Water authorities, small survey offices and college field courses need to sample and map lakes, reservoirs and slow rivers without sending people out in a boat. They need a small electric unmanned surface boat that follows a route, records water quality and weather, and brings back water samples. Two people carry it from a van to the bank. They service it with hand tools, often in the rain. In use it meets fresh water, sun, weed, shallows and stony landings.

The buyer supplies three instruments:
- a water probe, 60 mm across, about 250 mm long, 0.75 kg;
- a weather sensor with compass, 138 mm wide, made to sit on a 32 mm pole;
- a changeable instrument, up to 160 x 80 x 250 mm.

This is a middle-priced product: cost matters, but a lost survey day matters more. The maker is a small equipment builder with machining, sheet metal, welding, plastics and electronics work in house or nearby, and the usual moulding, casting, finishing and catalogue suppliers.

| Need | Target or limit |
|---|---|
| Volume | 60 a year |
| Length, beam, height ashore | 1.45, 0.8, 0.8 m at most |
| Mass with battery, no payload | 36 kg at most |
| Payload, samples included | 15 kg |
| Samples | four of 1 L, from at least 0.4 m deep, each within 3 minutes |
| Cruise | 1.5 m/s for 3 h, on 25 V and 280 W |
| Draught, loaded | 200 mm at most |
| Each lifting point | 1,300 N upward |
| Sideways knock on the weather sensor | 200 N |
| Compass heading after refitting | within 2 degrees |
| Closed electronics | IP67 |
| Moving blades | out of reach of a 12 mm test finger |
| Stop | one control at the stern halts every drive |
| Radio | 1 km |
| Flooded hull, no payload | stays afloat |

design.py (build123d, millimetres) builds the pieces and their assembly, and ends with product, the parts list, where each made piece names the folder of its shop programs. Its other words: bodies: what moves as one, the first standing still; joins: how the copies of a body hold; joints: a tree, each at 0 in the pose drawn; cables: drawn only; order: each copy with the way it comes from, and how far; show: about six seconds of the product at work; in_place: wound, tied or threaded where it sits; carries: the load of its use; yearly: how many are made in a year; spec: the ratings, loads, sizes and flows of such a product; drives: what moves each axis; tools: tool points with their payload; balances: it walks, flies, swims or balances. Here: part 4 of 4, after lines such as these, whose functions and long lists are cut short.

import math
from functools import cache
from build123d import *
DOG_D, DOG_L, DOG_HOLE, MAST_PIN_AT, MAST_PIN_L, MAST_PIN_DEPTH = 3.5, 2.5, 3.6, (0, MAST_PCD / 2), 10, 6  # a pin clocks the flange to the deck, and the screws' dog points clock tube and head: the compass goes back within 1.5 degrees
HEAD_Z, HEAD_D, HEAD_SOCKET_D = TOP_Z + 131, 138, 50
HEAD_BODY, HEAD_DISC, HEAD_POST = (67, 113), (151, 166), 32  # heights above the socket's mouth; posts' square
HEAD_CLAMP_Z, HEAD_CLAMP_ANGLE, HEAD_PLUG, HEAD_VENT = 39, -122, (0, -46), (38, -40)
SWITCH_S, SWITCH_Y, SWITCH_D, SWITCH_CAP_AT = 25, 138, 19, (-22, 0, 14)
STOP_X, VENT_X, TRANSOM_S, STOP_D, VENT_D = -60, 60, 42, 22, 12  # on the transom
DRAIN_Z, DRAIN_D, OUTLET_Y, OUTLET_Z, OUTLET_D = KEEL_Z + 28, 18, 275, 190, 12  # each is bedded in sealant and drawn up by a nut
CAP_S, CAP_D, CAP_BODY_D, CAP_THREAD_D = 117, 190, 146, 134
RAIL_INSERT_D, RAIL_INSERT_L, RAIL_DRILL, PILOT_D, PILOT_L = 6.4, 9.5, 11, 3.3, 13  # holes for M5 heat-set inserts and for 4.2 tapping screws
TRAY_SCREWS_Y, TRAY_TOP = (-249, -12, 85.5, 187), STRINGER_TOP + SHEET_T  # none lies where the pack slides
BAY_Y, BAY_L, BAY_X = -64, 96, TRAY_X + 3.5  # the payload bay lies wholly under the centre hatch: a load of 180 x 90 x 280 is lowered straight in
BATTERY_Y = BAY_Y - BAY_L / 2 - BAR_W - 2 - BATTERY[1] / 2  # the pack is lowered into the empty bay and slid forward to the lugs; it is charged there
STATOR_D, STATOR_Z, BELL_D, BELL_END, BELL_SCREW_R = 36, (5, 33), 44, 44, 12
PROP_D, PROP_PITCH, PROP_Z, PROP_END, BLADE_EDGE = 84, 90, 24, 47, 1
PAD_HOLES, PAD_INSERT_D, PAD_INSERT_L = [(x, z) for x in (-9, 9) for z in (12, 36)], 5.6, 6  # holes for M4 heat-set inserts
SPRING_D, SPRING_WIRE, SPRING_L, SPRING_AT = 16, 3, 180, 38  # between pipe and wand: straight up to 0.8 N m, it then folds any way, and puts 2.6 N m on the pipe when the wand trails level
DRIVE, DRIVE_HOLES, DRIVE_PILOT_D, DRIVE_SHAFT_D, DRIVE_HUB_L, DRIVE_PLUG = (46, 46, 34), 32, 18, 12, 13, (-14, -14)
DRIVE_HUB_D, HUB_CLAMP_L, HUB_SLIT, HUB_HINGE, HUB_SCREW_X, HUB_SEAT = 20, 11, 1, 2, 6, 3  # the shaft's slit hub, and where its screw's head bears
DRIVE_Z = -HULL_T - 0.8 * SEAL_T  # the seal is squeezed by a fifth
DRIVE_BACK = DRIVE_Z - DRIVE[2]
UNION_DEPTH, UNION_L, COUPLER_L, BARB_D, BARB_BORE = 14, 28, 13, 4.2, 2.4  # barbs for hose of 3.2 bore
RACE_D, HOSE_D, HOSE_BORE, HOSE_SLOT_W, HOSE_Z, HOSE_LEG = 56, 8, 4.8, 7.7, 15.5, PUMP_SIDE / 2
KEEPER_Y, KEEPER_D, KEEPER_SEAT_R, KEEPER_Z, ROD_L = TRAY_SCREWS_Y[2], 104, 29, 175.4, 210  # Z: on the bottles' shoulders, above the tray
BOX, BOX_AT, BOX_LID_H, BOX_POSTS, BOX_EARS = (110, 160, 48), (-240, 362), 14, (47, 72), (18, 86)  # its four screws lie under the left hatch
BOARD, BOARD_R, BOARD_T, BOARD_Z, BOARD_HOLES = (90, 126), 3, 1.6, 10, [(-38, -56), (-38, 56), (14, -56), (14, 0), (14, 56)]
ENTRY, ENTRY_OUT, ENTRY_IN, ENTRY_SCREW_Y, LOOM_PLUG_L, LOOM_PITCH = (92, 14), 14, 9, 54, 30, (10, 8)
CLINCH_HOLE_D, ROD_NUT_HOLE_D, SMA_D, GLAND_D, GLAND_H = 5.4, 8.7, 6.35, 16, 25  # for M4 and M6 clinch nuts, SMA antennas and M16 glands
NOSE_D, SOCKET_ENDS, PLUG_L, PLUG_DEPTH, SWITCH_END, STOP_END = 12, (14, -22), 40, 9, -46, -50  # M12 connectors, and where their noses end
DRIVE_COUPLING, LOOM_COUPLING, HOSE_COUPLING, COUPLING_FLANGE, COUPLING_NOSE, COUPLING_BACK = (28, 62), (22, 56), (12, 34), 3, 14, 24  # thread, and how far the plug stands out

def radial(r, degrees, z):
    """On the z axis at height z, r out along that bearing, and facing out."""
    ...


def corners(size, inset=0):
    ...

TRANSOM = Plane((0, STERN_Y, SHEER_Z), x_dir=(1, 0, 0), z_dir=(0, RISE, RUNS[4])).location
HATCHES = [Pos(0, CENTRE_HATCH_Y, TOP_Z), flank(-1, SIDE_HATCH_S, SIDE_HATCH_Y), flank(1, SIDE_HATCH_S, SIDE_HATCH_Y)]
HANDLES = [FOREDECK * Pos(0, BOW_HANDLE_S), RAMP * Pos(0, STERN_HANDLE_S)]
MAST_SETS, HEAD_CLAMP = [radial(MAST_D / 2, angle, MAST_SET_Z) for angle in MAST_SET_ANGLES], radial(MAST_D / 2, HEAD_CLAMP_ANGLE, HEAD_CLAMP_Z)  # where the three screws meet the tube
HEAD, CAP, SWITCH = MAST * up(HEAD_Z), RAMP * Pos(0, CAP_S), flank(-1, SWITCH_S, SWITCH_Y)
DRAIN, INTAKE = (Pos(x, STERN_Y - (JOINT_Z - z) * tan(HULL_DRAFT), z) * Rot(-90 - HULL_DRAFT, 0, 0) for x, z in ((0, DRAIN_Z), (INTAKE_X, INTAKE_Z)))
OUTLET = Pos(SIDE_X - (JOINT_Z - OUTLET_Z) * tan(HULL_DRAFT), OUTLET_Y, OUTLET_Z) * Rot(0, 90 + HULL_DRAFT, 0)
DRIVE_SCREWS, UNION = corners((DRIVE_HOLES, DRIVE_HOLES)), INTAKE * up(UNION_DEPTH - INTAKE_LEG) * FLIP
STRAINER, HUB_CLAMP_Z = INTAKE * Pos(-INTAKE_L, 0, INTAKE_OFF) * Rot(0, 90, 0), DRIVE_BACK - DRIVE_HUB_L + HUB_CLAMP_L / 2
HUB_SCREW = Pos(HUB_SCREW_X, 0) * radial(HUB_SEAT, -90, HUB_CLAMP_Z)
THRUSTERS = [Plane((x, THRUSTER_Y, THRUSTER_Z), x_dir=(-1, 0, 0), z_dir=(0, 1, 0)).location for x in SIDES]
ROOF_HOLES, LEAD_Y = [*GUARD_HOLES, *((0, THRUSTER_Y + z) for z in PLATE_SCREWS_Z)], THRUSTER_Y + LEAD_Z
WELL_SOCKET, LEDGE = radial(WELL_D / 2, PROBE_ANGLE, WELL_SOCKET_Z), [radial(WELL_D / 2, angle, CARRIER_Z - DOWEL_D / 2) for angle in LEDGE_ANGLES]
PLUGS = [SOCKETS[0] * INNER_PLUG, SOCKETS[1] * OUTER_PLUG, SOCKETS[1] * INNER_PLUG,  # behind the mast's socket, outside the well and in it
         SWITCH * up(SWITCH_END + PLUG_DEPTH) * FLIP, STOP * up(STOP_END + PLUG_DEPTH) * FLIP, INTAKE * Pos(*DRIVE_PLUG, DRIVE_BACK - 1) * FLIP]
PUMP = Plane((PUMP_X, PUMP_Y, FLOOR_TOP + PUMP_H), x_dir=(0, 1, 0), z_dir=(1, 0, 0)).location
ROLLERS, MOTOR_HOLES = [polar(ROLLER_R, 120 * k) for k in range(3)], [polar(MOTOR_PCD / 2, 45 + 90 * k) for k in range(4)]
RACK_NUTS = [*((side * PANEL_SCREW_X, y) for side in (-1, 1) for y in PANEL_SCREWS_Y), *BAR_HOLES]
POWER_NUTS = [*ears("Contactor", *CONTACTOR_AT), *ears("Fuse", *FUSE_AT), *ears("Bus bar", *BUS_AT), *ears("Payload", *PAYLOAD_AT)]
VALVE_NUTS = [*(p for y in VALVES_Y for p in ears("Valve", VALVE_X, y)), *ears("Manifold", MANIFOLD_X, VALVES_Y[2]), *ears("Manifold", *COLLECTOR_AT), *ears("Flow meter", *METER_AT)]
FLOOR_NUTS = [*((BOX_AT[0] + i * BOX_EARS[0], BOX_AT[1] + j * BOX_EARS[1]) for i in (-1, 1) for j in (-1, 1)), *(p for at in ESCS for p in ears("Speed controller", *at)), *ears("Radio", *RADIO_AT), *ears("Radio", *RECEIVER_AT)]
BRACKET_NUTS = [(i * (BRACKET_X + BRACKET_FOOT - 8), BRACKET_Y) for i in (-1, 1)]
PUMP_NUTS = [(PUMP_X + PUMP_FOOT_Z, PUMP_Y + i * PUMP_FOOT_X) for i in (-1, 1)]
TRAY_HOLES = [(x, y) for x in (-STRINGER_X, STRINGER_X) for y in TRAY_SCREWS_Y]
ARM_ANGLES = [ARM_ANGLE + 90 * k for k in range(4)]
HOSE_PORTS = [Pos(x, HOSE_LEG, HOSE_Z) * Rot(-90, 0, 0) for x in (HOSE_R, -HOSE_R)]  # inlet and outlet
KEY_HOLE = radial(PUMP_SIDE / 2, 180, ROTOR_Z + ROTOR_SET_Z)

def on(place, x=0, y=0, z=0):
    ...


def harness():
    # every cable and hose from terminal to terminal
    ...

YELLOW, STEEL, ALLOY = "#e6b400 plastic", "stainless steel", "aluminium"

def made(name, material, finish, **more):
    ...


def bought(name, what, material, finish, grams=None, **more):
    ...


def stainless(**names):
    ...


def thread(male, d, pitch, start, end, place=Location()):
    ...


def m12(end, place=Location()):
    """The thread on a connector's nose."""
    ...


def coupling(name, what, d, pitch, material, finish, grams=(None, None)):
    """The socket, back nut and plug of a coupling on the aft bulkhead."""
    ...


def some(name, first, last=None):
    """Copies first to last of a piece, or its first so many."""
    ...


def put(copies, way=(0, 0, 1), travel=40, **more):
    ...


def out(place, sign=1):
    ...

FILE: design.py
def group(name, first, *steps):
    return {"group": name, "steps": [{"put": [first] if isinstance(first, str) else first}, *steps]}


UP, DOWN, AFT, FORE, RIGHT, LEFT = (0, 0, 1), (0, 0, -1), (0, 1, 0), (0, -1, 0), (1, 0, 0), (-1, 0, 0)
NAMES = ("left", "right")


def thruster_steps(k):
    n, place, name = k + 1, THRUSTERS[k], NAMES[k]

    def own(piece, count):
        return some(piece, k * count + 1, n * count)

    return [
        group(f"{name} duct", f"Duct-{n}", put(own("Duct insert", 4), UP, 10)),
        group(f"{name} plate", f"Thruster plate-{n}", put(f"Grommet-{n}", DOWN, 10)),
        group(f"{name} thruster", f"Stator base-{n}", put(f"Bush-{2 * n - 1}", FORE, 12), put(f"Bush-{2 * n}", AFT, 12), put(f"Stator-{n}", AFT, 45), put(f"Magnet bell-{n}", AFT, 70),
              put(f"Collar-{n}", FORE, 15), put(f"Collar screw-{n}", out(place * radial(0, 0, 0)), 8),
              put(f"@{name} duct", AFT, 70), *[put(copy, out(place * radial(0, angle, 0)), 14) for copy, angle in zip(own("Duct screw", 4), ARM_ANGLES)],
              put(f"Nose cone-{n}", FORE, 20), put(own("Nose screw", 2), FORE, 40), put(f"@{name} plate", UP, 10), put(own("Pad screw", 4), UP, 15)),
        put(f"@{name} thruster", DOWN, 130), put(own("Plate screw", 2), DOWN, 20),
        put(f"Weed guard-{n}", DOWN, 130), put(own("Guard screw", 5), DOWN, 15),
        put(f"{name.capitalize()} propeller-1", AFT, 110), put(own("Propeller screw", 2), AFT, 12), put(f"Tail cone-{n}", AFT, 60), put(own("Tail screw", 2), AFT, 15),  # as in the field
    ]


def fitted(piece, carrier):
    """The clinch nuts, or the screws, of the units on that carrier."""
    return [f"{piece}-{k}" for k, name in enumerate(CARRIERS, 1) if name == carrier and (piece == "Clinch nut" or k <= UNIT_COUNT)]


UNIT_COUNT, ROOF_COUNT = len(POWER_NUTS) + len(VALVE_NUTS) + len(FLOOR_NUTS), len(ROOF_HOLES)
CARRIERS = [name for name, nuts in (("Power panel-1", POWER_NUTS), ("Valve panel-1", VALVE_NUTS), ("Floor-1", [*FLOOR_NUTS, *BRACKET_NUTS, *PUMP_NUTS]), ("Rack-1", RACK_NUTS)) for _ in nuts]
HATCH_NAMES = [("Centre hatch-1", "Centre seal-1", "Centre rim-1"), *((f"Side hatch-{n}", f"Side seal-{n}", f"Side rim-{n}") for n in (1, 2))]
BACKINGS, PUMP_DRIVE = ("Bow backing-1", "Stern backing-1"), "DC gear motor 36 mm, 12 V 20 W, 27:1, 200 rpm"
INTAKE_SERVO = "sealed worm servo 12 V 8 W, 2 N m, 10 rpm, with hollow shaft and clamping hub for 1/4 inch, IP68"

product = {
    "name": "STN-200 unmanned sampling and survey boat",
    "yearly": 60,
    "balances": True,  # it floats; ashore it stands on the two guards and the fore end of its keel
    "pieces": {
        **made("Hull", "ASA", YELLOW), **made("Deck", "ASA", YELLOW), **made("Centre hatch", "ASA", YELLOW), **made("Side hatch", "ASA", YELLOW),
        **made("Bow backing", "ASA", "grey plastic"), **made("Stern backing", "ASA", "grey plastic"), **made("Mast seal", "rubber EPDM", "black rubber"),
        **made("Centre rim", "ASA", "grey plastic"), **made("Side rim", "ASA", "grey plastic"), **made("Shoulder strip", "PC", "#0b0b14 plastic"),
        **made("Hatch insert", "stainless steel 316", STEEL), **made("Handle nut", "aluminium 6061-T6", ALLOY), **made("Mast backing", "aluminium 6061-T6", ALLOY),
        **made("Mast flange", "aluminium 6061-T6", ALLOY), **made("Mast tube", "aluminium 6061-T6", ALLOY),
        **made("Fore bulkhead", "ASA", "grey plastic"), **made("Aft bulkhead", "ASA", "grey plastic"), **made("Stringer", "ASA", "grey plastic"), **made("Rail", "ASA", "grey plastic"),
        **made("Keeper", "ASA", "grey plastic"), **made("Drive seal", "rubber EPDM", "black rubber"), **made("Power panel", "aluminium 5052-H32", ALLOY), **made("Valve panel", "aluminium 5052-H32", ALLOY),
        **made("Bow foam", "foam", "white plastic"), **made("Side foam", "foam", "white plastic"),  # closed-cell PVC foam of 40 kg/m3
        **made("Tray", "aluminium 5052-H32", ALLOY), **made("Rack", "aluminium 5052-H32", ALLOY), **made("Floor", "aluminium 5052-H32", ALLOY), **made("Antenna bracket", "aluminium 5052-H32", ALLOY),
        **made("Duct", "PA12", "black plastic"), **made("Stator base", "PA12", "black plastic"), **made("Nose cone", "PA12", "black plastic"), **made("Tail cone", "PA12", "black plastic"),
        **made("Left propeller", "PA12", "dark grey plastic"), **made("Right propeller", "PA12", "dark grey plastic"),
        **made("Thruster plate", "aluminium 6061-T6", ALLOY), **made("Weed guard", "aluminium 5052-H32", ALLOY),
        **made("Well tube", "PVC", "dark grey plastic"), **made("Well foot", "PVC", "dark grey plastic"), **made("Probe carrier", "PVC", "dark grey plastic"),
        **made("Probe clamp", "acetal (POM)", "white plastic"), **made("Intake pipe", "stainless steel 316", STEEL),
        **made("Intake wand", "stainless steel 316", STEEL), **made("Intake ferrule", "stainless steel 316", STEEL), **made("Intake rest", "ASA", YELLOW),
        **made("Bulkhead rib", "ASA", "grey plastic"), **made("Bay bar", "aluminium 5052-H32", ALLOY),
        **made("Pump housing", "acetal (POM)", "white plastic"), **made("Pump cover", "acrylic", "clear"), **made("Pump rotor", "aluminium 6061-T6", ALLOY), **made("Pump roller", "acetal (POM)", "white plastic"),
        **made("Controller board", "FR4", "green plastic"),
        **bought("Fender", "hollow D fender profile 24 x 50, sold by the metre", "rubber EPDM", "black rubber"),

        **bought("Centre seal", "closed-cell EPDM sponge cord 6, sold by the metre", "foam", "black rubber"), **bought("Side seal", "closed-cell EPDM sponge cord 6, sold by the metre", "foam", "black rubber"),
        **bought("Handle", "bridge handle 170, M8 at 150 centres", "PA6-GF30", "black plastic"),
        **bought("Weather head", "ultrasonic weather sensor with compass, 12 V 0.72 W, RS485, IP66, with a four-core lead", "ASA", "white plastic", 600,
                 threads=[thread(False, 5, 0.8, 0, -9, radial(HEAD_SOCKET_D / 2, HEAD_CLAMP_ANGLE, HEAD_CLAMP_Z)), *(thread(False, 12, 1, 0, 8, Pos(*p, HEAD_BODY[0])) for p in (HEAD_PLUG, HEAD_VENT))]),
        **bought("Head plug", "M12 sealing cap for the sensor's service socket", "PA6", "black plastic", threads=[thread(True, 12, 1, 0, -7)]),
        **bought("Head vent", "M12 barometer vent", "PA6", "black plastic", threads=[thread(True, 12, 1, 0, -7)]),
        **bought("Head screw", "socket cap screw M5 x 20 with dog point", "stainless steel 316", "blackened steel", threads=[thread(True, 5, 0.8, 0, DOG_L - 20)]),
        **bought("Mast set screw", "socket set screw M5 x 8 with dog point, ISO 4028", "stainless steel 316", STEEL, threads=[thread(True, 5, 0.8, 0, DOG_L - 8)]),
        **bought("Handle screw", "ISO4762 M8x25", "stainless steel 316", "blackened steel"),
        **bought("Main switch", "latching push switch 19 mm with panel seal, 36 V 5 A, IP67, with M12 connector", "stainless steel 316", STEEL, 35, threads=[thread(True, SWITCH_D, 1, 0, -22), m12(SWITCH_END)]),
        **bought("Switch cap", "tethered rubber cap for a 19 mm switch", "rubber EPDM", "black rubber"),
        **bought("Switch nut", "panel nut M19x1", "stainless steel 316", STEEL, threads=[thread(False, SWITCH_D, 1, 0, 4)]),
        **bought("Stop button", "emergency stop button 22 mm with panel seal, normally closed, 36 V 5 A, IP67, with M12 connector", "PA6", "red plastic", 40, threads=[thread(True, STOP_D, 1, 0, -14), m12(STOP_END)]),
        **bought("Stop nut", "panel nut M22x1", "PA6", "black plastic", threads=[thread(False, STOP_D, 1, 0, 5)]),
        **bought("Vent", "membrane vent M12x1.5 with O-ring, IP68", "PA6", "black plastic", threads=[thread(True, VENT_D, 1.5, 0, -11)]),
        **bought("Gland nut", "lock nut M16x1.5", "PA6", "black plastic", threads=[thread(False, GLAND_D, 1.5, 0, 5)]),
        **bought("Panel socket", "M12 feed-through connector, 4 poles, M16x1.5 mount with O-ring, IP68", "brass", "nickel", 22, threads=[thread(True, GLAND_D, 1.5, 0, -12), *map(m12, SOCKET_ENDS)]),
        **bought("Plug", "moulded M12 plug with coupling nut, 4 A, IP68; keyed A for sensors, B for the drive, D and T for the switches", "TPU", "black plastic", 12, threads=[thread(False, NOSE_D, 1, 0, PLUG_DEPTH)]),
        **bought("Mast plug", "field-wireable M12 plug with coupling nut, 4 poles, keyed A, 4 A, IP67", "PA6", "black plastic", 22, threads=[thread(False, NOSE_D, 1, 0, PLUG_DEPTH)]),
        **coupling("Drive", "keyed, 2 poles 70 A, IP67", DRIVE_COUPLING[0], 1.5, "PA6-GF30", "black plastic", (35, 50)),
        **coupling("Signal", "12 poles 13 A, IP67, keyed left or right", LOOM_COUPLING[0], 1, "PA6-GF30", "black plastic", (18, 26)),
        **coupling("Hose", "with a barb for 3.2 mm hose", HOSE_COUPLING[0], 1, "PP", "white plastic"),
        **bought("Drain plug", "transom drain socket M18x1.5 with its flush plug", "ABS", "black plastic", threads=[thread(True, DRAIN_D, 1.5, 0, -12)]),
        **bought("Drain nut", "back nut M18x1.5", "PA6", "black plastic", threads=[thread(False, DRAIN_D, 1.5, 0, 5)]),
        **bought("Outlet", "through-hull fitting M12x1.5 with a barb for 3.2 mm hose", "PA6-GF30", "black plastic", threads=[thread(True, OUTLET_D, 1.5, 0, 12)]),
        **bought("Well ring", "screw-in deck plate 190, ring", "ASA", "#0b0b14 plastic", threads=[thread(False, CAP_THREAD_D, 4, 1, -12)]),
        **bought("Well lid", "screw-in deck plate 190, vented lid", "ASA", "#0b0b14 plastic", threads=[thread(True, CAP_THREAD_D, 4, 1, -11)]),
        **bought("Battery", "lithium-ion battery pack 7S 25.2 V 40 Ah, IP67, with protection board, thermistor, folding handle and capped charging socket", "ABS", "blue plastic", 6000),
        **bought("Strap", "webbing strap 25 mm with cam buckle, 1 m", "fabric", "black plastic", 35, flexible=True), **bought("Payload strap", "webbing strap 25 mm with cam buckle, 1 m", "fabric", "black plastic", 35, flexible=True),
        **bought("Stator", "potted outrunner stator 3628, 12 slots, 24 V 160 rpm/V, 22 A, with a lead of 3 x 2.5 mm2", "copper", "copper", 170),
        **bought("Magnet bell", "outrunner rotor bell 44 mm with 6 mm stainless shaft, 14 coated magnets", "stainless steel 430", STEEL, 150, threads=[thread(False, 3, 0.5, BELL_END, BELL_END - 5, Pos(x, 0)) for x in (-BELL_SCREW_R, BELL_SCREW_R)]),
        **bought("Bush", "flanged polymer plain bearing 6 x 8 x 8, bore D11", "acetal (POM)", "white plastic"),
        **bought("Grommet", "cable grommet 8 x 12", "rubber EPDM", "black rubber"),
        **bought("Collar", "set collar DIN 705 A 6", "stainless steel 316", STEEL, threads=[thread(False, 4, 0.7, 0, -3, radial(6, 0, 0))]),
        **bought("Probe", "multi-parameter water probe 60 mm (pH, oxygen, conductivity, redox), 12 V 1 W, RS485", "acetal (POM)", "dark grey plastic", 750),
        **bought("Intake drive", INTAKE_SERVO, "aluminium", "black paint", 210, threads=[*(thread(False, 4, 0.7, DRIVE_Z, DRIVE_Z - 9, Pos(p)) for p in DRIVE_SCREWS), m12(DRIVE_BACK - PLUG_DEPTH - 1, Pos(DRIVE_PLUG))]),
        **bought("Intake shaft", INTAKE_SERVO, "stainless steel 316", STEEL, 42, threads=[thread(False, 4, 0.7, -HUB_SEAT - HUB_SLIT / 2, -HUB_SEAT - math.sqrt((DRIVE_HUB_D / 2) ** 2 - HUB_SCREW_X**2), HUB_SCREW)]),
        **bought("Drive washer", "large washer ISO 7093 M4, 4.3 x 12 x 1", "stainless steel 316", STEEL),
        **bought("Intake spring", "close-wound spring stock 16 x 3, 120 N initial tension, cut to 180", "stainless steel 316", STEEL, 138),
        **bought("Intake hose", "silicone hose 4.8 x 8, sold by the metre", "silicone", "white silicone", tube=HOSE_D),
        **bought("Strainer", "push-fit suction strainer for 1/4 inch pipe", "PP", "white plastic"),
        **bought("Intake union", "push-fit union, 1/4 inch pipe to a barb for 3.2 mm hose", "PP", "white plastic"),
        **bought("Hose coupler", "barbed reducer 4.8 to 3.2 with collar", "PP", "white plastic"),
        **bought("Pump motor", PUMP_DRIVE, "steel", "zinc steel", 340, threads=[thread(False, 3, 0.5, 0, -7, Pos(p)) for p in MOTOR_HOLES]),
        **bought("Pump shaft", PUMP_DRIVE, "steel", "steel", 12),
        **bought("Pump tube", "peristaltic pump hose 4.8 x 8", "silicone", "white silicone", tube=HOSE_D),
        **bought("Valve", "solenoid pinch valve 12 V 4 W, normally closed, for hose 3.2 x 6.4", "steel", "black paint", 95),
        **bought("Manifold", "five-way barbed hose manifold", "PP", "white plastic"), **bought("Collector", "five-way barbed hose manifold, upright barbs", "PP", "white plastic"),
        **bought("Flow meter", "turbine flow meter 0.1 to 1 L/min, 5 V 0.05 W, pulse output, IP65", "acetal (POM)", "white plastic", 25),
        **bought("Bottle", "sample bottle 1 L with a two-port filling cap", "HDPE", "white plastic"),
        **bought("Contactor", "sealed contactor 100 A, coil 24 V 2 W, good to 32 V", "PBT-GF30", "black plastic", 130),
        **bought("Fuse holder", "covered two-way fuse block with MIDI fuse 50 A and blade fuse 7.5 A, 32 V", "PA6-GF30", "black plastic", 50),
        **bought("Bus bar", "covered negative bus bar 100 A, three studs", "PA6-GF30", "black plastic", 60),
        **bought("Payload socket", "M12 junction box with one capped socket, 25 V 1 A and RS485, IP67", "PA6", "black plastic", 25),
        **bought("Speed controller", "potted reversing brushless speed controller 24 V 40 A, good to 36 V, sensorless, with its own 25 A fuse, a stall cut-out and a phase current limit set to 22 A (30 A for 5 s)", "aluminium", "blue paint", 95),
        **bought("Data radio", "data radio modem 900 MHz, 12 V 2 W", "aluminium", "black paint", 70),
        **bought("Receiver", "radio control receiver 2.4 GHz, 5 V 0.3 W", "ABS", "black plastic", 25),
        **bought("Whip antenna", "SMA whip antenna", "TPU", "black plastic", 15, threads=[thread(True, SMA_D, 0.7, 0, -10)]),
        **bought("Satellite antenna", "GNSS receiver with its antenna, 5 V 0.5 W, serial output on a four-core lead, M12x1 stud, IP67", "ASA", "white plastic", 35, threads=[thread(True, NOSE_D, 1, 0, -10)]),
        **bought("Satellite nut", "panel nut M12x1", "PA6", "black plastic", threads=[thread(False, NOSE_D, 1, 0, 4)]),
        **bought("Antenna nut", "SMA panel nut 1/4-36", "brass", "brass", threads=[thread(False, SMA_D, 0.7, 0, 2.5)]),
        **bought("Leak sensor", "bilge water sensor, dry contact", "ABS", "blue plastic", 10),
        **bought("Control box", "flanged enclosure 160 x 110 x 62, IP67, base with brass inserts, cut out by its maker", "PC", "light grey plastic",
                 threads=[*(thread(False, 3, 0.5, BOARD_Z, BOARD_Z - 6, Pos(p)) for p in BOARD_HOLES), *(thread(False, 4, 0.7, BOX[2], BOX[2] - 9, Pos(p)) for p in corners([2 * p for p in BOX_POSTS]))]),
        **bought("Box lid", "flanged enclosure 160 x 110 x 62, IP67, clear lid with seal", "PC", "clear"),
        **bought("Cable clip", "self-adhesive cable clip 6 mm", "PA6", "white plastic"),
        **bought("Cable entry", "sealed keyed panel header, 56 ways, 8 A, IP67, with pigtails", "PBT-GF30", "black plastic", 40, threads=[thread(False, 3, 0.5, -2.5, -9, Pos(0, y)) for y in (-ENTRY_SCREW_Y, ENTRY_SCREW_Y)]),
        **bought("Loom plug", "sealed latching plug, 56 ways, 8 A, IP67", "PA6", "black plastic", 40),
        **bought("Hatch sleeve", "spacer sleeve 8 x 5.3 x 8", "stainless steel 316", STEEL),
        **bought("Duct insert", "knurled heat-set insert M4, 6.3 x 6, for a 5.6 hole", "stainless steel 316", STEEL, threads=[thread(False, 4, 0.7, 0, -PAD_INSERT_L)]),
        **bought("Rail insert", "knurled heat-set insert M5, 7.1 x 9.5, for a 6.4 hole", "stainless steel 316", STEEL, threads=[thread(False, 5, 0.8, 0, -RAIL_INSERT_L)]),
        **{name: {"bought": f"knurled thumb screw DIN 464 M{d} x {length}", "material": "stainless steel 316", "finish": STEEL, "threads": [thread(True, d, pitch, 0, -length)]}
           for name, d, pitch, length in (("Cover screw", 3, 0.5, 10), ("Panel screw", 4, 0.7, 8), ("Probe screw", 5, 0.8, 20))},
        "Gland": {"bought": "GLAND M16", "material": "PA6", "finish": "black plastic"},  # IP68, with an O-ring under the collar
        "Mast gland": {"bought": "GLAND M12", "material": "PA6", "finish": "black plastic"},  # likewise
        # the screws of thrusters, guards, mast and pump rotor have a locking patch, and those under water go in with insulating paste
        **stainless(Hatch_screw="ISO7380 M5x16", Mast_screw="ISO7380 M5x30", Mast_pin="ISO2338 4x10", Rest_screw="TAPPING 4.2x13", Vent_nut="ISO4035 M12x1.5", Outlet_nut="ISO4035 M12x1.5", Dowel="ISO2338 4x6",
                    Tray_screw="TAPPING 4.2x13", Floor_screw="TAPPING 4.2x13", Clinch_nut="CLINCH M4", Unit_screw="ISO7380 M4x8", Rod_nut="CLINCH M6", Keeper_rod=f"ROD M6x{ROD_L}", Keeper_nut="DIN466 M6",
                    Collar_screw="ISO4026 M4x4", Propeller_screw="ISO7380 M3x8", Duct_screw="TAPPING 2.9x9.5", Tail_screw="TAPPING 2.9x13", Nose_screw="TAPPING 2.9x16", Pad_screw="ISO10642 M4x10",
                    Plate_screw="ISO7380 M5x16", Guard_screw="ISO7380 M5x14", Drive_screw="ISO7380 M4x12", Intake_screw="ISO4762 M4x10", Clamp_screw="ISO4762 M5x25", Clamp_washer="ISO7089 M5",
                    Motor_screw="ISO10642 M3x10", Rotor_screw="ISO4026 M4x6", Roller_pin="ISO2338 4x20", Pump_screw="ISO7380 M4x10",
                    Bracket_screw="ISO7380 M4x6", Board_screw="ISO7045 M3x6", Entry_screw="ISO7045 M3x8", Lid_screw="ISO7045 M4x20"),
    },
    "bodies": {
        "boat": ["Hull-1"],
        **{f"{name} propeller": [f"{name.capitalize()} propeller-1", f"Magnet bell-{n}", f"Collar-{n}", f"Collar screw-{n}", *some("Propeller screw", 2 * n - 1, 2 * n)] for n, name in enumerate(NAMES, 1)},
        "intake": ["Intake pipe-1", "Intake shaft-1", "Intake screw-1", *some("Intake ferrule", 2), "Intake hose-1", "Intake spring-1", "Intake wand-1", "Strainer-1", "Intake union-1"],
        "pump rotor": ["Pump rotor-1", "Pump shaft-1", "Rotor screw-1", *some("Roller pin", 3)],
        **{f"roller {n}": [f"Pump roller-{n}"] for n in (1, 2, 3)},
    },
    "joins": [
        # ASA and PVC are bonded with methacrylate, the fender with contact cement, metal, foam and fittings with polyurethane; the glue lines are not drawn
        # while it sets, the hull lies in a cradle whose gauge holds the frame in place and the well's slant square to the deck
        *[[copy, "Hull-1", "glue"] for copy in ("Deck-1", "Fender-1", "Fore bulkhead-1", "Aft bulkhead-1", *some("Stringer", 2), *some("Rail", 2), "Bow foam-1", *some("Side foam", 2), "Well tube-1", "Well foot-1", "Drain plug-1", "Outlet-1", "Leak sensor-1", "Intake rest-1")],
        *[[copy, "Deck-1", "glue"] for copy in ("Fender-1", "Aft bulkhead-1", "Well tube-1", "Well ring-1", *BACKINGS, *some("Shoulder strip", 2), *(names[2] for names in HATCH_NAMES))],
        *[[stringer, bulkhead, "glue"] for stringer in some("Stringer", 2) for bulkhead in ("Fore bulkhead-1", "Aft bulkhead-1")],
        *[[rib, "Aft bulkhead-1", "glue"] for rib in some("Bulkhead rib", 2)], ["Mast pin-1", "Mast flange-1", "glue"],
        *[[f"Dowel-{k + 1}", f"Rail-{k // 2 + 1}", "glue"] for k in range(4)], *[[copy, "Well tube-1", "glue"] for copy in some("Dowel", 7, 9)],  # the fender shuts in the flanges' two dowels
        *[join for k in range(12) for join in ([f"Hatch insert-{k + 1}", HATCH_NAMES[k // 4][2], "press"], [f"Hatch sleeve-{k + 1}", HATCH_NAMES[k // 4][0], "glue"])],  # the inserts' heads are bedded in sealant
        *[[f"Handle nut-{k + 1}", BACKINGS[k // 2], "glue"] for k in range(4)], ["Mast backing-1", "Centre rim-1", "glue"],
        *[[seal, lid, "glue"] for lid, seal, _ in HATCH_NAMES],  # stuck to the groove's floor
        ["Well foot-1", "Well tube-1", "glue"], ["Probe carrier-1", "Well tube-1", "glue"], ["Probe clamp-1", "Probe-1", "clamp"],
        ["Panel socket-2", "Well tube-1", "glue"],  # bedded in sealant, since the wall is curved
        ["Intake shaft-1", "Intake pipe-1", "clamp"],
        ["Intake ferrule-1", "Intake pipe-1", "weld"], ["Intake ferrule-2", "Intake wand-1", "weld"],  # a TIG fillet all round
        *[[copy, ferrule, "press"] for copy in ("Intake spring-1", "Intake hose-1") for ferrule in some("Intake ferrule", 2)],  # the spring's coils are opened by a twist as they go on; the hose is pushed over the barbs
        ["Strainer-1", "Intake wand-1", "press"], ["Intake union-1", "Intake pipe-1", "press"],  # each has a toothed collet and an O-ring
        *[[copy, "Pump tube-1", "press"] for copy in some("Hose coupler", 2)],  # barbed; the cover shuts the tube in its race and slots, and tube and couplers lift out as one
        ["Switch cap-1", "Main switch-1", "press"],  # its ring is stretched over the bezel
        ["Loom plug-1", "Cable entry-1", "snap"], *[[f"Grommet-{n}", f"Thruster plate-{n}", "snap"] for n in (1, 2)],
        *[[f"Clinch nut-{k}", carrier, "press"] for k, carrier in enumerate(CARRIERS, 1)], ["Rod nut-1", "Tray-1", "press"],
        *[[f"{host} insert-{k + 1}", f"{host}-{k // count + 1}", "press"] for host, count in (("Duct", 4), ("Rail", ROOF_COUNT)) for k in range(2 * count)],  # knurled, and melted in
        *[[f"Bush-{k + 1}", f"Stator base-{k // 2 + 1}", "press"] for k in range(4)],  # and shut in by their flanges between bell and collar
        *[[f"Stator-{n}", f"Stator base-{n}", "glue"] for n in (1, 2)],  # epoxy, against the tube's shoulder
        ["Strap-1", "Tray-1", "tie"], ["Strap-1", "Battery-1", "tie"], ["Payload strap-1", "Tray-1", "tie"],  # drawn tight in a cam buckle
        *[[copy, "Control box-1" if k < 4 else "Centre rim-1" if k < 7 else "Floor-1", "glue"] for k, copy in enumerate(some("Cable clip", 11))],
        *[[copy, "Pump rotor-1", "press"] for copy in some("Roller pin", 3)],
        *[[copy, "Tray-1", "rests"] for copy in some("Bottle", 4)],  # each in its hole in the rack, under the keeper
    ],
    "joints": [
        *[{"name": f"{name} propeller", "type": "hinge", "on": "boat", "moves": f"{name} propeller", "at": on(place, z=PROP_Z), "axis": AFT} for name, place in zip(NAMES, THRUSTERS)],
        {"name": "intake", "type": "hinge", "on": "boat", "moves": "intake", "at": on(INTAKE, z=HUB_CLAMP_Z), "axis": out(INTAKE, -1), "range": [0, 90]},  # it is lowered only afloat
        {"name": "pump", "type": "hinge", "on": "boat", "moves": "pump rotor", "at": on(PUMP, z=HOSE_Z), "axis": RIGHT},
        *[{"name": f"roller {n}", "type": "hinge", "on": "pump rotor", "moves": f"roller {n}", "at": on(PUMP, *p, HOSE_Z), "axis": RIGHT} for n, p in enumerate(ROLLERS, 1)],
    ],
    "drives": [
        # 0.06 N m/A: 22 A rated and 30 A peak, direct drive; at 3000 rpm each propeller takes 0.5 N m and pushes about 48 N
        *[{"joint": f"{name} propeller", "by": [f"Stator-{n}", f"Magnet bell-{n}"], "rated": 1.3, "peak": 1.8, "speed": 18000} for n, name in enumerate(NAMES, 1)],
        # the weight of spring and wand asks 0.36 N m, and the worm holds it without current
        {"joint": "intake", "by": ["Intake drive-1", "Intake shaft-1"], "rated": 2, "peak": 3, "speed": 60},
        # 0.39 N m/A after the gearbox: 1.5 A rated, and 2.1 A at the bridge's limit; 2.2 mL a turn fill a bottle in about 140 s, and its overflow, seen by the flow meter, ends the fill
        {"joint": "pump", "by": ["Pump motor-1", "Pump shaft-1"], "rated": 0.5, "peak": 0.75, "speed": 1200},
    ],
    "tools": [{"on": "Tray-1", "at": [0, -22, TRAY_TOP], "payload_kg": 15}],  # 4.2 kg in the bottles and 10.8 kg in the payload bay, taken as one load on the tray
    # Rails
    #   25 V drive: battery (40 Ah, 80 A) > fuse 50 A > contactor > drive plug (70 A) > both speed controllers, each behind its own 25 A fuse; return over the same plug and the bus bar; 6 mm2. The pack is charged in place, at its own socket.
    #   25 V electronics: ahead of the contactor > fuse 7.5 A in the same block > 1.5 mm2 > left signal plug > J1 > fuse 5 A on the board > main switch (J2). Payload socket: resettable fuse 1.5 A, J5.
    #   12 V 3 A, step-down converter on the board (68 uH, 5 A): data radio, weather head, probe; and through relay K1 the pump (1.5 A, 2.1 A peak) with one valve (0.35 A), or the intake servo (0.7 A).
    #   5 V 1 A: satellite receiver and radio control receiver (J7), and flow meter (J8). 3.3 V: microcontroller, attitude sensor and RS485.
    # Loads, all by way of the box's header and the loom plug; no two of the board's sockets take the same plug
    #   Each thruster: its speed controller, which holds the phases to 22 A (30 A for 5 s); three cores of 2.5 mm2 (30 A) through the gland in the rail; pulses from J6. No brake, no encoder.
    #   Intake servo: supply and pulses from J6. Pump motor: bridge on the board, J3. Valves 1 to 5: a transistor each on the board, J3, six cores looped from valve to valve.
    #   Stop button, J2: in series with the coils of the contactor and of K1, and with a transistor that drops out when the watchdog resets the microcontroller. Either cuts all four drives and the valves.
    #   Weather head with the compass, and probe: RS485, biased and clamped on the board, J4. Leak sensor (two cores) and flow meter (5 V, pulse, ground): J8. Satellite receiver (serial), radio control and data radio: J7.
    # Both panels are wired, torqued and plumbed at the bench, and plug in by hand on the aft bulkhead
    #   Power panel: the drive plug, the left signal plug (electronics branch, contactor's coil, payload socket: nine poles) and two leads to the pack's sockets.
    #   Valve panel: the right signal plug (valves and flow meter: nine poles), a feed and a waste coupling, and the hoses to the bottles' caps.
    #   The weather head's lead runs unbroken through the mast and its gland to the third socket on the left.
    "cables": harness(),
    "order": [
        {"put": ["Hull-1"]},
        *[step for n in (1, 2) for step in (group(f"rail {n}", f"Rail-{n}", put([*some("Rail insert", (n - 1) * ROOF_COUNT + 1, n * ROOF_COUNT), *some("Dowel", 2 * n - 1, 2 * n)], DOWN, 12)), put(f"@rail {n}", UP, 130))],
        put("Drain plug-1", out(DRAIN), 20), put("Drain nut-1", out(DRAIN, -1), 15), put("Outlet-1", out(OUTLET), 30), put("Outlet nut-1", out(OUTLET, -1), 25),
        put("Intake rest-1", out(INTAKE), 10), put(some("Rest screw", 2), out(INTAKE, -1), 15),
        group("frame", "Aft bulkhead-1", put(some("Stringer", 2), DOWN, 40), put("Fore bulkhead-1", UP, 30)), put("@frame", UP, 200),
        put(["Bow foam-1", *some("Side foam", 2)], UP, 220), put("Leak sensor-1", UP, 200), put(some("Dowel", 5, 6), UP, 10),
        group("well", "Well tube-1", put("Well foot-1", DOWN, 20), *[put(f"Dowel-{n}", out(place), 10) for n, place in enumerate(LEDGE, 7)], put("Probe carrier-1", UP, 170),
              put("Panel socket-2", out(WELL_SOCKET), 26), put("Gland nut-2", out(WELL_SOCKET, -1), 22)),
        put("@well", UP, 200),
        put(some("Gland", 2), UP, 15), *thruster_steps(0), *thruster_steps(1),
        group("tray", "Tray-1", put("Rod nut-1", DOWN, 5), {"put": ["Strap-1", "Payload strap-1"], "in_place": "tied"}),
        put("@tray", UP, 320), put(some("Tray screw", len(TRAY_HOLES)), UP, 20),
        group("rack", "Rack-1", put(fitted("Clinch nut", "Rack-1"), DOWN, 5)),
        group("rotor", "Pump rotor-1", *[put(f"Pump roller-{n}", out(PUMP * radial(0, 120 * (n - 1), 0)), 20) for n in (1, 2, 3)], put(some("Roller pin", 3), RIGHT, 25)),
        group("pump", "Pump housing-1", put(["Pump motor-1", "Pump shaft-1"], LEFT, 25), put(some("Motor screw", 4), RIGHT, 35), put("@rotor", RIGHT, 30), put("Rotor screw-1", out(PUMP * KEY_HOLE), 40),
              {"put": ["Pump tube-1"], "in_place": "wound"}, put(some("Hose coupler", 2), UP, 15), put("Pump cover-1", RIGHT, 10), put(some("Cover screw", 4), RIGHT, 15)),
        group("control box", "Control box-1", {"put": ["Cable entry-1"], "path": [[-20, 0, 0], [0, 0, 30]]}, put(some("Entry screw", 2), RIGHT, 12), put("Controller board-1", UP, 45), put(some("Board screw", 5), UP, 45),
              put(some("Cable clip", 4), LEFT, 10), put("Box lid-1", UP, 10), put(some("Lid screw", 4), UP, 25)),
        group("antennas", "Antenna bracket-1", put([*some("Whip antenna", 2), "Satellite antenna-1"], UP, 15), put([*some("Antenna nut", 2), "Satellite nut-1"], DOWN, 12)),
        group("floor", "Floor-1", put(fitted("Clinch nut", "Floor-1"), DOWN, 5), put([*some("Speed controller", 2), "Data radio-1", "Receiver-1", *some("Cable clip", 8, 11)], UP, 20), put("@control box", UP, 20),
              put(fitted("Unit screw", "Floor-1"), UP, 12), put("@pump", UP, 20), put(some("Pump screw", 2), UP, 20), put("@antennas", UP, 20), put(some("Bracket screw", 2), UP, 12), put("Loom plug-1", RIGHT, 20)),
        put("@rack", UP, 270), put("@floor", UP, 260), put(some("Floor screw", 10), UP, 15), put(some("Bulkhead rib", 2), UP, 250),
        put(["Drive socket-1", *some("Signal socket", 2), *some("Hose socket", 2), "Panel socket-1"], FORE, 30), put(["Drive nut-1", *some("Signal nut", 2), *some("Hose nut", 2), "Gland nut-1"], AFT, 25),
        *[put(f"Plug-{k + 1}", out(PLUGS[k]), 12) for k in (0, 1)],
        put("Drive seal-1", out(INTAKE, -1), 10), put(["Intake drive-1", "Intake shaft-1"], out(INTAKE, -1), 20), put(some("Drive washer", 4), out(INTAKE), 5), put(some("Drive screw", 4), out(INTAKE), 15),
        group("pipe", "Intake pipe-1", put("Intake ferrule-1", LEFT, 15)), group("wand", "Intake wand-1", put("Intake ferrule-2", RIGHT, 15)),
        group("intake", "@pipe", put("Intake hose-1", LEFT, 15), put("Intake spring-1", LEFT, SPRING_L), put("@wand", LEFT, 30), put("Strainer-1", LEFT, 15)),
        put("@intake", out(INTAKE), 75, turn={"at": on(INTAKE), "axis": out(INTAKE, -1), "angle": 6}),  # it is swung up into the rest, which places it along the shaft
        put("Intake screw-1", out(INTAKE * HUB_SCREW), 20), put("Intake union-1", out(UNION), 20), put("Plug-6", out(PLUGS[5]), 12),
        group("deck", "Deck-1", *[put(names[2], out(place, -1), 12) for names, place in zip(HATCH_NAMES, HATCHES)],
              *[put(some("Hatch insert", 4 * k + 1, 4 * k + 4), out(place), 15) for k, place in enumerate(HATCHES)],
              *[step for n, place in enumerate(HANDLES, 1) for step in (put(BACKINGS[n - 1], out(place, -1), 15), put(some("Handle nut", 2 * n - 1, 2 * n), out(place, -1), 12),
                                                                         put(f"Handle-{n}", out(place), 10), put(some("Handle screw", 2 * n - 1, 2 * n), out(place), 60))],
              put(["Mast backing-1", *some("Cable clip", 5, 7)], DOWN, 15), put(some("Shoulder strip", 2), UP, 5), put("Well ring-1", out(CAP), 20),
              put("Main switch-1", out(SWITCH), 45), put("Switch cap-1", out(SWITCH), 20), put("Switch nut-1", out(SWITCH, -1), 40),
              put(["Stop button-1", "Vent-1"], out(TRANSOM), 50), put(["Stop nut-1", "Vent nut-1"], out(TRANSOM, -1), 45)),
        put("@deck", UP, 170), {"put": ["Fender-1"], "in_place": "wound"},  # pushed over the flanges all round
        group("head", "Weather head-1", put(["Head plug-1", "Head vent-1"], DOWN, 12)),
        group("mast", "Mast flange-1", put("Mast pin-1", DOWN, 12), put("Mast tube-1", UP, 50), *[put(f"Mast set screw-{n}", out(place), 10) for n, place in enumerate(MAST_SETS, 1)], put("Mast gland-1", DOWN, 12)),
        put("Mast seal-1", UP, 5), put("@mast", UP, 30), put(some("Mast screw", 4), UP, 35),  # the head lies beside it on the slack of its lead, so the driver stands free
        put("@head", UP, 60), put("Head screw-1", out(HEAD_CLAMP), 15),
        group("probe", "Probe-1", put("Probe clamp-1", UP, 80), put("Clamp washer-1", RIGHT, 5), put("Clamp screw-1", RIGHT, 30)),
        put("@probe", UP, 370), put(some("Probe screw", 2), UP, 150), put("Plug-3", out(PLUGS[2]), 12), put("Well lid-1", out(CAP), 20),
        # what follows goes in and out through the hatches
        *[put(f"Plug-{k + 1}", out(PLUGS[k]), 12) for k in (3, 4)],
        *[step for name, side, units in (("Power panel", -1, ["Contactor-1", "Fuse holder-1", "Bus bar-1", "Payload socket-1"]), ("Valve panel", 1, [*some("Valve", 5), "Manifold-1", "Collector-1", "Flow meter-1"]))
          for step in (group(name.lower(), f"{name}-1", put(fitted("Clinch nut", f"{name}-1"), DOWN, 5), put(units, UP, 20), put(fitted("Unit screw", f"{name}-1"), UP, 80)),
                       {"put": [f"@{name.lower()}"], "path": [[0, 0, 12], [-side * 190, 0, 0], [0, -50, 0], [0, 0, 260]]})],
        *[step for side, screws, plugs in ((-1, some("Panel screw", 2), ["Drive plug-1", "Signal plug-1", "Mast plug-1"]), (1, some("Panel screw", 3, 4), ["Signal plug-2", *some("Hose plug", 2)]))
          for step in ({"put": screws, "path": [[0, 0, 15], [-side * 40, 0, 0], [0, 0, 260]]}, {"put": plugs, "path": [[0, -50, 0], [-side * 45, 0, 0], [0, 0, 160]]})],
        {"put": ["Battery-1"], "path": [[0, BAY_Y - BATTERY_Y, 0], [0, 0, 320]]}, {"put": ["Bay bar-1"], "path": [[0, 0, 5], [0, 60, 0], [0, 0, 260]]}, put(some("Panel screw", 5, 6), UP, 15),
        put("Keeper rod-1", UP, 320), put(some("Bottle", 4), UP, 320), put("Keeper-1", UP, 140), put("Keeper nut-1", UP, 40),
        *[step for k, (names, place) in enumerate(zip(HATCH_NAMES, HATCHES))
          for step in (group(f"hatch {k + 1}", names[0], put(some("Hatch sleeve", 4 * k + 1, 4 * k + 4), out(place), 10), {"put": [names[1]], "in_place": "wound"}), put(f"@hatch {k + 1}", out(place), 25), put(some("Hatch screw", 4 * k + 1, 4 * k + 4), out(place), 20))],
    ],
    "show": [
        {"move": {"left propeller": 1080, "right propeller": -1080}, "seconds": 1.4, "steady": True},
        {"move": {"left propeller": 1620, "right propeller": -540}, "seconds": 0.8, "steady": True},
        {"move": {"intake": 90}, "seconds": 1},
        {"move": {"pump": 1080, **{f"roller {n}": -3700 for n in (1, 2, 3)}}, "seconds": 1.3, "steady": True},
        {"move": {"intake": 0}, "seconds": 0.9},
        {"move": {"left propeller": 2340, "right propeller": -1260}, "seconds": 1, "steady": True},
    ],
    "carries": [{"on": ["Tray-1"], "newtons": 150}],
    "spec": {
        "size": [700, 1300, 687], "grams": 28000,
        "volts": 25, "watts": 280, "run_hours": 3, "ip": 67,  # watts at 1.5 m/s; IP67 is the closed electronics', the weather head is IP66
        "loads": [{"on": copy, "newtons": 1300, "way": UP} for copy in some("Handle", 2)],  # about three times the loaded weight
        "flows": [{"of": "water", "bar": 0.5, "in": on(STRAINER, z=2), "out": on(UNION, z=UNION_L - 2), "bore": 2},
                  {"of": "water", "bar": 0.5, "in": on(PUMP * HOSE_PORTS[0], z=COUPLER_L - 2), "out": on(PUMP * HOSE_PORTS[1], z=COUPLER_L - 2), "bore": 2}],
    },
}
